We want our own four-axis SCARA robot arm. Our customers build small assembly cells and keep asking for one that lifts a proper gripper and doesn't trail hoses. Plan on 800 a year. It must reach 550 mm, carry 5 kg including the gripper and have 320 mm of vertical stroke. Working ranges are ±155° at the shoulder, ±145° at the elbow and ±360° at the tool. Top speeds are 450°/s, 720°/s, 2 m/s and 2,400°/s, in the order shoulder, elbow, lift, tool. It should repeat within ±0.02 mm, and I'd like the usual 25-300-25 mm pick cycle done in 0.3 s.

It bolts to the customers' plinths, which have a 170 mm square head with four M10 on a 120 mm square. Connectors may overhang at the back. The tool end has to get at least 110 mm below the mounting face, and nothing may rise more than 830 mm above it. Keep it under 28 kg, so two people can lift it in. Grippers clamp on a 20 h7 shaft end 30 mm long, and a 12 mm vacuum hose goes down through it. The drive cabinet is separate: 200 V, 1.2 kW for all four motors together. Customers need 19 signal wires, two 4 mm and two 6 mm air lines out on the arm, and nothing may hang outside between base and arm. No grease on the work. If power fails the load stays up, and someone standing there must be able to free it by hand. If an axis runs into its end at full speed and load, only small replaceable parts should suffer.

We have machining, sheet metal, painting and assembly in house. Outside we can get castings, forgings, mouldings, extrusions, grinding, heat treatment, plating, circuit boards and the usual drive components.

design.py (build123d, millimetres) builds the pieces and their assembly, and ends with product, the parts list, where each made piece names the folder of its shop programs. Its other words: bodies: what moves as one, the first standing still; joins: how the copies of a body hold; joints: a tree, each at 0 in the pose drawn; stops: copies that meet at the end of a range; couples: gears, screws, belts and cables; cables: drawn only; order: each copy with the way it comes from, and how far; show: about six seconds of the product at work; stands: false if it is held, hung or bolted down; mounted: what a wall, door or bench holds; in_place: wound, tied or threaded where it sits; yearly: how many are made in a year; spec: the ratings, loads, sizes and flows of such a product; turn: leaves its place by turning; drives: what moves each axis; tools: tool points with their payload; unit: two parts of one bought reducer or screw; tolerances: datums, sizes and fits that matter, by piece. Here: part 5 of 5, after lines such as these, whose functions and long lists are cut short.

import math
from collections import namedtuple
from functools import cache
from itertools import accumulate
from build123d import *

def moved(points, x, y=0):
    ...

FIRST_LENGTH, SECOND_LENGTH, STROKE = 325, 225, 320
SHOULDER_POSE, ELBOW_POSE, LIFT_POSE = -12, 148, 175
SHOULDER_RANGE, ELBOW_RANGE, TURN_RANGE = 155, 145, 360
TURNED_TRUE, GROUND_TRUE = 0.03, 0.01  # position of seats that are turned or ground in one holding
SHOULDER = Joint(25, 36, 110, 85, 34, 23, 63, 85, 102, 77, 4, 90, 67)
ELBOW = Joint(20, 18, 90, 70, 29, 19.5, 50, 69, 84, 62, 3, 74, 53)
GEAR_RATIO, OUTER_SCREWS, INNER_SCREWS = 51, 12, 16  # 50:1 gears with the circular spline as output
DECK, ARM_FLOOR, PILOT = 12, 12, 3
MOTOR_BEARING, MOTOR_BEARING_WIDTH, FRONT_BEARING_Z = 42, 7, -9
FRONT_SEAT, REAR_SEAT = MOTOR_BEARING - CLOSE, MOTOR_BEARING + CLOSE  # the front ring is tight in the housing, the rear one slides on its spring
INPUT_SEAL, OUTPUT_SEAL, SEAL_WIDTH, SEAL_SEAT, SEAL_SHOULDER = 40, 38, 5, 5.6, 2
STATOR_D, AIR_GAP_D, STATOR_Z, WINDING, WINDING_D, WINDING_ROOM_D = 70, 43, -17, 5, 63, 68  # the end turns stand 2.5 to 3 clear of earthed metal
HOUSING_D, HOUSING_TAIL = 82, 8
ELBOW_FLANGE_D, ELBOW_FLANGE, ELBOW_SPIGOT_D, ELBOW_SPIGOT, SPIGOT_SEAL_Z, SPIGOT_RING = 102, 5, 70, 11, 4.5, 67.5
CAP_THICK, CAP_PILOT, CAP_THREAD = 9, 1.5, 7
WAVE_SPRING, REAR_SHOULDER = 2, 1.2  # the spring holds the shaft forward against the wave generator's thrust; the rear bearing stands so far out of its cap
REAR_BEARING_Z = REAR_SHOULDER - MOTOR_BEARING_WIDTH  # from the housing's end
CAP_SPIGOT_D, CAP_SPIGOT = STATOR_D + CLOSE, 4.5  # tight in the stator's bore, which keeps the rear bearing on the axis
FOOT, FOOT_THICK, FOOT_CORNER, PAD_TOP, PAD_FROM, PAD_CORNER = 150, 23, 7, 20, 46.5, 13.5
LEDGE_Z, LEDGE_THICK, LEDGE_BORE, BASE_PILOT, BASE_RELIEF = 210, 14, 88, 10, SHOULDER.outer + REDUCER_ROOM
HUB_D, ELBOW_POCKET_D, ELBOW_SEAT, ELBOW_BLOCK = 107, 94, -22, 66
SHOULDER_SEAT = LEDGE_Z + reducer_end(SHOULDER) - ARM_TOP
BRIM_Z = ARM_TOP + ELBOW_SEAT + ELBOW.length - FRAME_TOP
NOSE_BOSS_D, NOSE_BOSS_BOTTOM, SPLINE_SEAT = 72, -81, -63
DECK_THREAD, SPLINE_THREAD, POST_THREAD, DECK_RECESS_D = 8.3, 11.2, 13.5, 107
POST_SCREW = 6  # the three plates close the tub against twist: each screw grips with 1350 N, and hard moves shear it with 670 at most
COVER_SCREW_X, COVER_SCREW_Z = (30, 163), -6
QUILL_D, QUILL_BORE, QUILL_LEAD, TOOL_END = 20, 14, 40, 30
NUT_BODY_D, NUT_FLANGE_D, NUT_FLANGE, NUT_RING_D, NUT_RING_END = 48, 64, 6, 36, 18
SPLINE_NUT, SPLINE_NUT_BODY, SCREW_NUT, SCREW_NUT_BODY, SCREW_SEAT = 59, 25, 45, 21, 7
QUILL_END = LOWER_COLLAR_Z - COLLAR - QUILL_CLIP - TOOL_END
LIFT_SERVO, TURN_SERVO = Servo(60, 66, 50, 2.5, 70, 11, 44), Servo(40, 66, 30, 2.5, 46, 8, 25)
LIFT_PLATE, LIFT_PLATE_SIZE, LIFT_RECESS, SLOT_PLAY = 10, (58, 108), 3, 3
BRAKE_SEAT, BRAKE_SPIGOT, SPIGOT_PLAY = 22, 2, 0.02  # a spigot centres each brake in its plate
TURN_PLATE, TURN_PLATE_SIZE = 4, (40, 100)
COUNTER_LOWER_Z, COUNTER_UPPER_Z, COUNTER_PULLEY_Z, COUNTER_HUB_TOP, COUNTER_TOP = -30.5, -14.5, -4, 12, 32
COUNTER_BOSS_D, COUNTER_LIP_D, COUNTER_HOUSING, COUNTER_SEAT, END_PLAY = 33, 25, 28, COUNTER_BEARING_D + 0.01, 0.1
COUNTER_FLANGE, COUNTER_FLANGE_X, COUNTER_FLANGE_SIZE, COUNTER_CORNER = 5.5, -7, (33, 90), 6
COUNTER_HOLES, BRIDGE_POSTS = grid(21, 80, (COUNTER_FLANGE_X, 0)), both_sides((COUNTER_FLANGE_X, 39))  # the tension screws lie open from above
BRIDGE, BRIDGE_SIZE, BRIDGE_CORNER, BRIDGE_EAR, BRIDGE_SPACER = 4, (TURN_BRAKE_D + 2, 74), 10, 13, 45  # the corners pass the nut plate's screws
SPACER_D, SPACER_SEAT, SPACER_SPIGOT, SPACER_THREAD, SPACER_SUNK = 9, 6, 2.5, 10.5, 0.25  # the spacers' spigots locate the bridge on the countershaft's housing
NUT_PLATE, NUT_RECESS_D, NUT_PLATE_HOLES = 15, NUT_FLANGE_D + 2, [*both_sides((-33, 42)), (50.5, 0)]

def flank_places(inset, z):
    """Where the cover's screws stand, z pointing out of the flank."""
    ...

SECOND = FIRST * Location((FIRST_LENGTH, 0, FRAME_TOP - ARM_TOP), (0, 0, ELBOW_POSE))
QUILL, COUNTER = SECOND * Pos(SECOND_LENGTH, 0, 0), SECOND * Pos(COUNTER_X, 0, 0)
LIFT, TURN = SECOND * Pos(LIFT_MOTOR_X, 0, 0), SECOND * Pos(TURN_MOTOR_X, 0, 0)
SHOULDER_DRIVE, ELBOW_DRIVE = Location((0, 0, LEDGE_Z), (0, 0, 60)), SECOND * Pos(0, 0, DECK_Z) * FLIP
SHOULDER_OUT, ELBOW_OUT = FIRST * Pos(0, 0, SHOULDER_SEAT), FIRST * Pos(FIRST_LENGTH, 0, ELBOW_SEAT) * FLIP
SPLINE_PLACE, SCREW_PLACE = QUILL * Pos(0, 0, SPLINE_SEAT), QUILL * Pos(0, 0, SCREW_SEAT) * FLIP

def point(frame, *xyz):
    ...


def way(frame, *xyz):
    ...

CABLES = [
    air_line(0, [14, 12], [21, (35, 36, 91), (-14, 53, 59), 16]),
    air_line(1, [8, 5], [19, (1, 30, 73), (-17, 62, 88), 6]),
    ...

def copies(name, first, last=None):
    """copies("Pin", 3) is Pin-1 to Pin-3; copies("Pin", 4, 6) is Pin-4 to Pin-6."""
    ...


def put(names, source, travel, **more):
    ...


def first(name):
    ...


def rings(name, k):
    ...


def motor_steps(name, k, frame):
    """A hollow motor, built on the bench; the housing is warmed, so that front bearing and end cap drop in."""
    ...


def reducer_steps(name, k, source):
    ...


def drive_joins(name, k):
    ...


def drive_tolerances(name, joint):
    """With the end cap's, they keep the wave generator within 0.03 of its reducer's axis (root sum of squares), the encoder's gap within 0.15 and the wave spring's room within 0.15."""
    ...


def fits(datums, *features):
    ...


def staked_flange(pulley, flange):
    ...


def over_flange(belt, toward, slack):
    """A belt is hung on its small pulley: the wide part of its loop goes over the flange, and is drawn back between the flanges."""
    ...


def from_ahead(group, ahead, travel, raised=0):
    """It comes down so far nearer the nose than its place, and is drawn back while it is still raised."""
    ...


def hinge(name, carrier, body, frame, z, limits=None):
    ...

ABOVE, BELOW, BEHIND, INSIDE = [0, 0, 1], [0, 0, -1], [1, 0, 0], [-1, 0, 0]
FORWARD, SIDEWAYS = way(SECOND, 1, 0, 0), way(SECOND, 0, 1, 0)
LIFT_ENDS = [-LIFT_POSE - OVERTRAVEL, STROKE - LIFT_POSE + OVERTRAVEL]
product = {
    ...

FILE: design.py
    "joins": [
        *drive_joins("Shoulder", 1), *drive_joins("Elbow", 2),
        *[[f"Standoff-{k}", "Connector plate-1" if k < 5 else "Brake bridge-1", "press"] for k in range(1, 9)],
        *[[name, "Cover-1", "press"] for name in copies("Insert", 4)], *[[name, "Frame-1", "press"] for name in copies("Dowel", 2)],
        *[[name, "Connector plate-1", "press"] for name in copies("Earth stud", 5)], *[[name, "Cell holder-1", "snap"] for name in copies("Backup cell", 2)],
        *[[name, "Quill-1", "clamp"] for name in copies("Stop collar", 2)], ["Top bearing-1", "Quill-1", "press"], ["Quill bush-1", "Quill-1", "press"],
        ["Quill buffer-1", "Screw nut-1", "glue"], ["Quill buffer-2", "Spline nut-1", "glue"], ["Connector cap-1", "User connector-1", "press"],
        ["Screw nut pulley-1", "Screw pulley flange-1", "stake"], ["Spline nut pulley-1", "Spline pulley flange-1", "stake"], ["Countershaft pulley-1", "Countershaft pulley flange-1", "stake"],
        ["Harness guide-1", "Harness conduit-1", "clamp"], ["Air fitting knob-1", "Air fitting stem-1", "press"],
        ["Air fitting collar-1", "Air fitting-1", "press"], ["Brake lead grommet-1", "Turn motor plate-1", "press"],
        *[[name, "Countershaft-1", "press"] for name in copies("Countershaft bearing inner ring", 2)], *[[f"User plug-{k}", f"User connector-{k}", "press"] for k in (1, 2)]],
    "joints": [
        hinge("shoulder", "base", "first arm", SHOULDER_OUT, -SHOULDER.length / 2, [-SHOULDER_RANGE - SHOULDER_POSE, SHOULDER_RANGE - SHOULDER_POSE]),
        hinge("elbow", "first arm", "second arm", ELBOW_OUT, -ELBOW.length / 2, [-ELBOW_RANGE - ELBOW_POSE, 0]),
        hinge("turn", "second arm", "spline nut", SPLINE_PLACE, 0, [-TURN_RANGE, TURN_RANGE]),
        # The lift's working stroke of 320 ends 4 short of each buffer
        {"name": "lift", "type": "slide", "on": "spline nut", "moves": "quill", "at": point(SPLINE_PLACE, 0, 0, 0), "axis": [0, 0, 1], "range": LIFT_ENDS},
        hinge("shoulder rotor", "base", "shoulder rotor", SHOULDER_DRIVE, STATOR_Z), hinge("elbow rotor", "second arm", "elbow rotor", ELBOW_DRIVE, STATOR_Z),
        hinge("screw nut", "second arm", "screw nut", SCREW_PLACE, 0), hinge("lift rotor", "second arm", "lift rotor", LIFT, LIFT_PLATE),
        hinge("countershaft", "second arm", "countershaft", COUNTER, COUNTER_UPPER_Z), hinge("turn rotor", "second arm", "turn rotor", TURN, TURN_PLATE)],
    "stops": [{"joint": "lift", "at": LIFT_ENDS[0], "between": ["Stop collar-1", "Quill buffer-1"]},
              {"joint": "lift", "at": LIFT_ENDS[1], "between": ["Stop collar-2", "Quill buffer-2"]}],
    "couples": [
        {"follows": "shoulder rotor", "drive": "shoulder", "ratio": GEAR_RATIO, "between": ["Shoulder wave generator-1", "Shoulder circular spline-1"], "unit": True},
        {"follows": "elbow rotor", "drive": "elbow", "ratio": -GEAR_RATIO, "between": ["Elbow wave generator-1", "Elbow circular spline-1"], "unit": True},
        # The controller also turns the screw nut one to one with the spline nut, so that the quill turns without rising; the couple has the lift alone
        {"follows": "screw nut", "drive": "lift", "ratio": -360 / QUILL_LEAD, "between": ["Screw nut-1", "Quill-1"], "unit": True},
        {"follows": "lift rotor", "drive": "screw nut", "between": ["Lift motor pulley-1", "Screw nut pulley-1"], "belt": "Lift belt-1"},
        {"follows": "countershaft", "drive": "turn", "between": ["Countershaft pinion-1", "Spline nut pulley-1"], "belt": "Second turn belt-1"},
        {"follows": "turn rotor", "drive": "countershaft", "between": ["Turn motor pulley-1", "Countershaft pulley-1"], "belt": "First turn belt-1"}],
    "drives": [
        {"joint": "shoulder", "by": ["Shoulder stator-1", "Shoulder rotor-1"], "rated": 51, "peak": 127, "speed": 450, "brake": False},
        {"joint": "elbow", "by": ["Elbow stator-1", "Elbow rotor-1"], "rated": 33, "peak": 60, "speed": 720, "brake": False},
        {"joint": "lift", "by": ["Lift motor-1", "Lift motor rotor-1"], "rated": 130, "peak": 390, "speed": 2000, "brake": True, "with": "turn"},
        {"joint": "turn", "by": ["Turn motor-1", "Turn motor rotor-1"], "rated": 3.6, "peak": 10, "speed": 2400, "brake": True}],
    "tools": [{"on": "Quill-1", "at": point(QUILL, 0, 0, QUILL_END), "payload_kg": 5}],
    "cables": CABLES,
    # No belt is prised over a flange. The second turn belt is hung on its pinion, and goes over the large pulley slack. The other two lie loose round the countershaft,
    # and the screw nut is hooked into the lift belt's slack loop; each motor comes in forward of its place, takes its belt between its flanges, and is drawn back.
    # The nuts are fitted on their transfer tubes, which the quill pushes out. The nut plate floats until the quill has been run through its stroke, and only then is screwed tight;
    # after that the lift motor goes in, and the jack screws tension its belt.
    # The harness comes made up on the connector plate; it is threaded plug by plug before its clamps close, and plugged into the cover while that is held above the frame
    "order": [
        first("Base-1"), *motor_steps("Shoulder", 1, SHOULDER_DRIVE), put("@Shoulder motor", ABOVE, 170), *reducer_steps("Shoulder", 1, ABOVE),
        {"group": "shoulder stop", "steps": [first("Shoulder stop-1"), put("Stop buffer-1", ABOVE, 15)]},
        {"group": "elbow stop", "steps": [first("Elbow stop-1"), put("Elbow buffer-1", BELOW, 15)]},
        {"group": "first arm", "steps": [
            first("First arm-1"), put("Output seal-1", BELOW, 20), put("Output seal-2", ABOVE, 40), put("Liner bush-1", ABOVE, 50), put("Liner bush-2", BELOW, 50),
            put(copies("Bush screw", 2), ABOVE, 50), put(copies("Bush screw", 3, 4), BELOW, 50),
            put("@shoulder stop", BELOW, 15), put(copies("Shoulder stop screw", 2), BELOW, 30), put("@elbow stop", ABOVE, 15), put(copies("Elbow stop screw", 2), ABOVE, 25)]},
        put("@first arm", ABOVE, 40), put(copies("Shoulder output screw", INNER_SCREWS), ABOVE, 70),
        *motor_steps("Elbow", 2, ELBOW_DRIVE),
        staked_flange("Spline nut pulley", "Spline pulley"), staked_flange("Screw nut pulley", "Screw pulley"), staked_flange("Countershaft pulley", "Countershaft pulley"),
        {"group": "countershaft bearings", "steps": [first("Countershaft-1"), put(rings("Countershaft bearing", 2), ABOVE, 50), put(rings("Countershaft bearing", 1), BELOW, 35)]},
        {"group": "countershaft", "steps": [
            first("Countershaft housing-1"), put("@countershaft bearings", BELOW, 70), put("Countershaft circlip-1", BELOW, 25), put(copies("Countershaft key", 2), FORWARD, 20),
            put("Countershaft pinion-1", BELOW, 25), put("Countershaft washer-1", BELOW, 10), put("Countershaft screw with thread lock-1", BELOW, 15),
            put(copies("Bridge spacer", 2), ABOVE, 10), put(copies("Spacer screw with thread lock", 2), BELOW, 15), over_flange("Second turn belt-1", FORWARD, 15)]},
        {"group": "lift motor", "steps": [
            first("Lift motor plate-1"), put(["Lift motor-1", "Lift motor rotor-1"], ABOVE, 50), put(copies("Servo screw", 5, 8), ABOVE, 70),
            put(["Lift brake-1", "Lift brake disc-1"], BELOW, 40), put(copies("Brake screw", 3), BELOW, 40), put("Lift motor pulley-1", BELOW, 25),
            put("Lift set screw with thread lock-1", FORWARD, 20), put("Lift set screw with thread lock-2", SIDEWAYS, 20)]},
        {"group": "turn motor", "steps": [
            first("Turn motor plate-1"), put("Brake lead grommet-1", ABOVE, 10), put(["Turn motor-1", "Turn motor rotor-1"], ABOVE, 30), put(copies("Servo screw", 4), ABOVE, 70),
            put("Turn motor pulley-1", BELOW, 25), put("Turn set screw with thread lock-1", FORWARD, 15), put("Turn set screw with thread lock-2", SIDEWAYS, 15)]},
        {"group": "turn brake", "steps": [first("Brake bridge-1"), put(copies("Standoff", 5, 8), BELOW, 30)]},
        {"group": "screw nut", "steps": [
            first("Nut plate-1"), put(["Screw nut bearing-1", "Screw nut-1"], BELOW, 40), put(copies("Screw nut flange screw", 6), BELOW, 35), put("@Screw nut pulley", BELOW, 15),
            put(copies("Screw pulley screw with thread lock", 6), BELOW, 25), put("Quill buffer-1", ABOVE, 10)]},
        {"group": "second arm", "steps": [
            first("Frame-1"), put("@Elbow motor", ABOVE, 100), put(copies("Elbow motor screw", 4), ABOVE, 90), *reducer_steps("Elbow", 2, BELOW),
            put(["Spline nut bearing-1", "Spline nut-1"], ABOVE, 110), put(copies("Nut flange screw", 6), ABOVE, 80), put("@Spline nut pulley", ABOVE, 55),
            put(copies("Spline pulley screw with thread lock", 6), ABOVE, 55), put("Quill buffer-2", BELOW, 15),
            put("@countershaft", ABOVE, 65), put(copies("Tension screw", 4), ABOVE, 45), put(copies("Dowel", 2), ABOVE, 15),
            put("@Countershaft pulley", ABOVE, 50), put("Countershaft set screw with thread lock-1", SIDEWAYS, 15), put("First turn belt-1", ABOVE, 50), from_ahead("@screw nut", 2.5, 70),
            put("Quill-1", BELOW, 380), put(copies("Nut plate screw", 3), ABOVE, 30), put("Stop collar-2", BELOW, 50), put("Collar circlip-2", BELOW, 35), put("Collar screw with thread lock-2", FORWARD, 30),
            put("Stop collar-1", ABOVE, 35), put("Collar circlip-1", ABOVE, 20), put("Collar screw with thread lock-1", FORWARD, 30), put("Top bearing-1", ABOVE, 20), put("Quill bush-1", ABOVE, 15),
            from_ahead("@lift motor", 7, 70, raised=9), {"put": ["Lift belt-1"], "in_place": "threaded"},
            put(copies("Jack screw with thread lock", 2), way(SECOND, -1, 0, 0), 15), put(copies("Lift plate screw", 4), ABOVE, 25),
            from_ahead("@turn motor", 4.6, 100, raised=0.7), put(copies("Turn plate screw", 4), ABOVE, 20), put("@turn brake", ABOVE, 60), put(copies("Bridge screw", 2), ABOVE, 15),
            put(["Turn brake-1", "Turn brake disc-1"], ABOVE, 55), put(copies("Brake screw", 4, 6), ABOVE, 25), put("Junction board-1", ABOVE, 40), put(copies("Board screw", 5, 8), ABOVE, 15)]},
        put("@second arm", ABOVE, 100), put(copies("Elbow output screw", INNER_SCREWS), BELOW, 65),
        put("Harness clamp-1", ABOVE, 50), put(copies("Harness clamp screw", 2), ABOVE, 50), put("Harness guide-1", BELOW, 50), put(copies("Harness clamp screw", 3, 4), BELOW, 50),
        {"put": ["Harness conduit-1"], "in_place": "threaded"}, put("Harness collar-2", ABOVE, 15), put(copies("Harness collar screw", 3, 4), ABOVE, 15), put("Motor plug-1", BELOW, 120), put("Motor plug-2", ABOVE, 15),
        put("Earth lug-5", ABOVE, 50), put("Bonding screw-1", ABOVE, 50), put(copies("Earth lug", 6, 7), ABOVE, 20), put(["Bonding screw-2", "Bonding screw-4"], ABOVE, 20),
        put("Base earth lug-1", BELOW, 25), put("Bonding screw-3", BELOW, 25),
        {"group": "connector plate", "steps": [
            first("Connector plate-1"), put(copies("Standoff", 4), BEHIND, 30), put(copies("Earth stud", 4), BEHIND, 15), put("Earth stud-5", INSIDE, 15),
            put("Controller connector-1", BEHIND, 30), put(copies("Connector screw", 4), BEHIND, 15),
            put("User connector-2", BEHIND, 30), put(copies("Flange screw", 5, 8), BEHIND, 15), put(copies("Large air inlet", 2) + copies("Small air inlet", 2), BEHIND, 25),
            put(copies("Bulkhead nut", 4), INSIDE, 20), put(copies("Earth lug", 4), INSIDE, 15), put(copies("Earth nut", 4), INSIDE, 15), put("Earth nut-5", BEHIND, 15), put("Cell holder-1", INSIDE, 20),
            put(copies("Holder screw", 2), INSIDE, 20), put(copies("Backup cell", 2), INSIDE, 20), put("Battery board-1", INSIDE, 15), put(copies("Board screw", 4), INSIDE, 15),
            put("User plug-2", INSIDE, 15), put(copies("Collar spacer", 2), INSIDE, 15), put("Harness collar-1", INSIDE, 15), put(copies("Harness collar screw", 2), INSIDE, 15)]},
        put("@connector plate", BEHIND, 75), put(copies("Rear screw", 6), BEHIND, 15), put("Bottom plate-1", BELOW, 10), put(copies("Bottom screw", 4), BELOW, 20),
        {"group": "cover", "steps": [
            first("Cover-1"), put(copies("Insert", 4), ABOVE, 10), put("User panel-1", ABOVE, 15), put(copies("Panel screw", 4), ABOVE, 15), put("User connector-1", ABOVE, 30),
            put(copies("Flange screw", 4), ABOVE, 15), put("Connector cap-1", ABOVE, 15), put("Brake release button-1", ABOVE, 25), put("Bulkhead nut-5", BELOW, 110),
            put(copies("Large air elbow", 2) + copies("Small air elbow", 2), BELOW, 110), put(copies("Air plug", 3), ABOVE, 10),
            put(["Air fitting stem-1", "Air fitting knob-1", "Air fitting-1", "Air fitting collar-1"], ABOVE, 10),
            put("Earth tag-1", BELOW, 110), put("Panel earth screw-1", BELOW, 110), put("User plug-1", BELOW, 110)]},
        put("@cover", ABOVE, 280), *[put(f"Cover screw-{k + 1}", way(SECOND * place, 0, 0, 1), 12) for k, place in enumerate(flank_places(0, COVER_SCREW_Z))],
        put("Shoulder lid-1", ABOVE, 10), put(copies("Lid screw", 3), ABOVE, 15), put("Elbow lid-1", BELOW, 10), put(copies("Lid screw", 4, 7), BELOW, 15)],
    "show": [{"move": {"lift": 120, "elbow": -80, "shoulder": 25}, "seconds": 1}, {"move": {"lift": -25, "turn": 90}, "seconds": 0.7}, {"move": {"lift": 120}, "seconds": 0.6},
             {"move": {"shoulder": -60, "elbow": -190, "turn": -270}, "seconds": 1.3}, {"move": {"lift": -25}, "seconds": 0.6}, {"move": {"lift": 120}, "seconds": 0.6},
             {"move": {"shoulder": 0, "elbow": 0, "lift": 0, "turn": 0}, "seconds": 1.2}],
    "tolerances": {
        "Base": fits([[0, FOOT / 2 - 3, 0], [SHOULDER.outer / 2, 0, LEDGE_Z + BASE_PILOT / 2]],
                     {"at": [SHOULDER.outer / 2, 0, LEDGE_Z + BASE_PILOT / 2], "size": "H8", "ra": 1.6}, {"at": [0, LEDGE_BORE / 2 + 2, LEDGE_Z], "place": 0.05}),
        **drive_tolerances("Shoulder", SHOULDER), **drive_tolerances("Elbow", ELBOW),
        "First arm": fits([[OUTPUT_SEAL / 2 + 5, 0, SHOULDER_SEAT], [SHOULDER.inner / 2, 0, SHOULDER_SEAT - 1]], {"at": [SHOULDER.inner / 2, 0, SHOULDER_SEAT - 1], "size": "H7"},
                          {"at": [FIRST_LENGTH + ELBOW.inner / 2, 0, ELBOW_SEAT + 1], "size": "H7", "position": 0.05}),
        "Frame": fits([[ELBOW_SPIGOT_D / 2 + 3, 0, BRIM_Z], [ELBOW_SPIGOT_D / 2, 0, BRIM_Z + DECK / 2]],
                      {"at": [ELBOW_SPIGOT_D / 2, 0, BRIM_Z + DECK / 2], "size": "H7"}, {"at": [SECOND_LENGTH + NUT_BODY_D / 2, 0, SPLINE_SEAT - 8], "size": "H7", "position": 0.03},
                      *[{"at": [x, y, -POST_THREAD / 2], "d": POST_SCREW, "position": 0.3} for x, y in moved(NUT_PLATE_HOLES, SECOND_LENGTH)]),
        "Nut plate": fits([[-NUT_RECESS_D / 2 - 3, 0, 0], [NUT_BODY_D / 2, 0, NUT_PLATE - 3]], {"at": [NUT_BODY_D / 2, 0, NUT_PLATE - 3], "size": "H7"},
                          {"at": [NUT_RECESS_D / 2 - 3, 0, SCREW_SEAT], "place": 0.02}, *[{"at": [x, y, NUT_PLATE / 2], "position": 0.2} for x, y in NUT_PLATE_HOLES]),
        "Motor end cap": fits([[HOUSING_D / 2 - 3, 0, 0], [CAP_SPIGOT_D / 2, 0, CAP_SPIGOT / 2]], {"at": [CAP_SPIGOT_D / 2, 0, CAP_SPIGOT / 2], "size": "js6"},
                              {"at": [REAR_SEAT / 2, 0, -MOTOR_BEARING_WIDTH / 2], "size": "JS6", "position": 0.02},
                              {"at": [REAR_SEAT / 2 - 1.5, 0, REAR_BEARING_Z - WAVE_SPRING], "place": 0.03}, {"at": [REAR_SEAT / 2, 0, -CAP_THICK], "place": 0.04}),
        # These four keep each brake within 0.08 of its shaft's axis
        "Lift motor plate": fits([[0, LIFT_SERVO.spigot_d / 2 + 3, LIFT_PLATE], [LIFT_SERVO.spigot_d / 2, 0, LIFT_PLATE - 1]],
                                 {"at": [LIFT_SERVO.spigot_d / 2, 0, LIFT_PLATE - 1], "size": "H7"}, {"at": [BRAKE_SEAT / 2, 0, BRAKE_SPIGOT], "size": "H7", "position": 0.02}),
        "Countershaft housing": fits([[0, COUNTER_BOSS_D / 2 + 5, 0], [COUNTER_SEAT / 2, 0, COUNTER_HOUSING / 2]], {"at": [COUNTER_SEAT / 2, 0, COUNTER_HOUSING / 2], "size": "JS6"},
                                     *[{"at": [x, y, COUNTER_FLANGE - 1], "size": "H7", "position": 0.02} for x, y in BRIDGE_POSTS]),
        "Bridge spacer": fits([[SPACER_D / 2 - 0.5, 0, 0], [(SPACER_SEAT - SPIGOT_PLAY) / 2, 0, -1]], {"at": [(SPACER_SEAT - SPIGOT_PLAY) / 2, 0, -1], "size": "js7"},
                              {"at": [(SPACER_SEAT - SPIGOT_PLAY) / 2, 0, BRIDGE_SPACER + 1], "size": "js7", "position": TURNED_TRUE}, {"at": [SPACER_D / 2 - 0.5, 0, BRIDGE_SPACER], "place": 0.03}),
        "Brake bridge": fits([[0, BRAKE_SEAT, 0], [BRAKE_SEAT / 2, 0, BRIDGE / 2]], {"at": [BRAKE_SEAT / 2, 0, BRIDGE / 2], "size": "H7"},
                             *[{"at": [x, y, BRIDGE / 2], "size": "H7", "position": 0.02} for x, y in BRIDGE_POSTS])},
    "spec": {"grams": 25000, "volts": 200, "watts": 1200, "mates": [["Base-1", "holes 120"]]},
    "stands": False,
    "mounted": ["Base-1"],
}
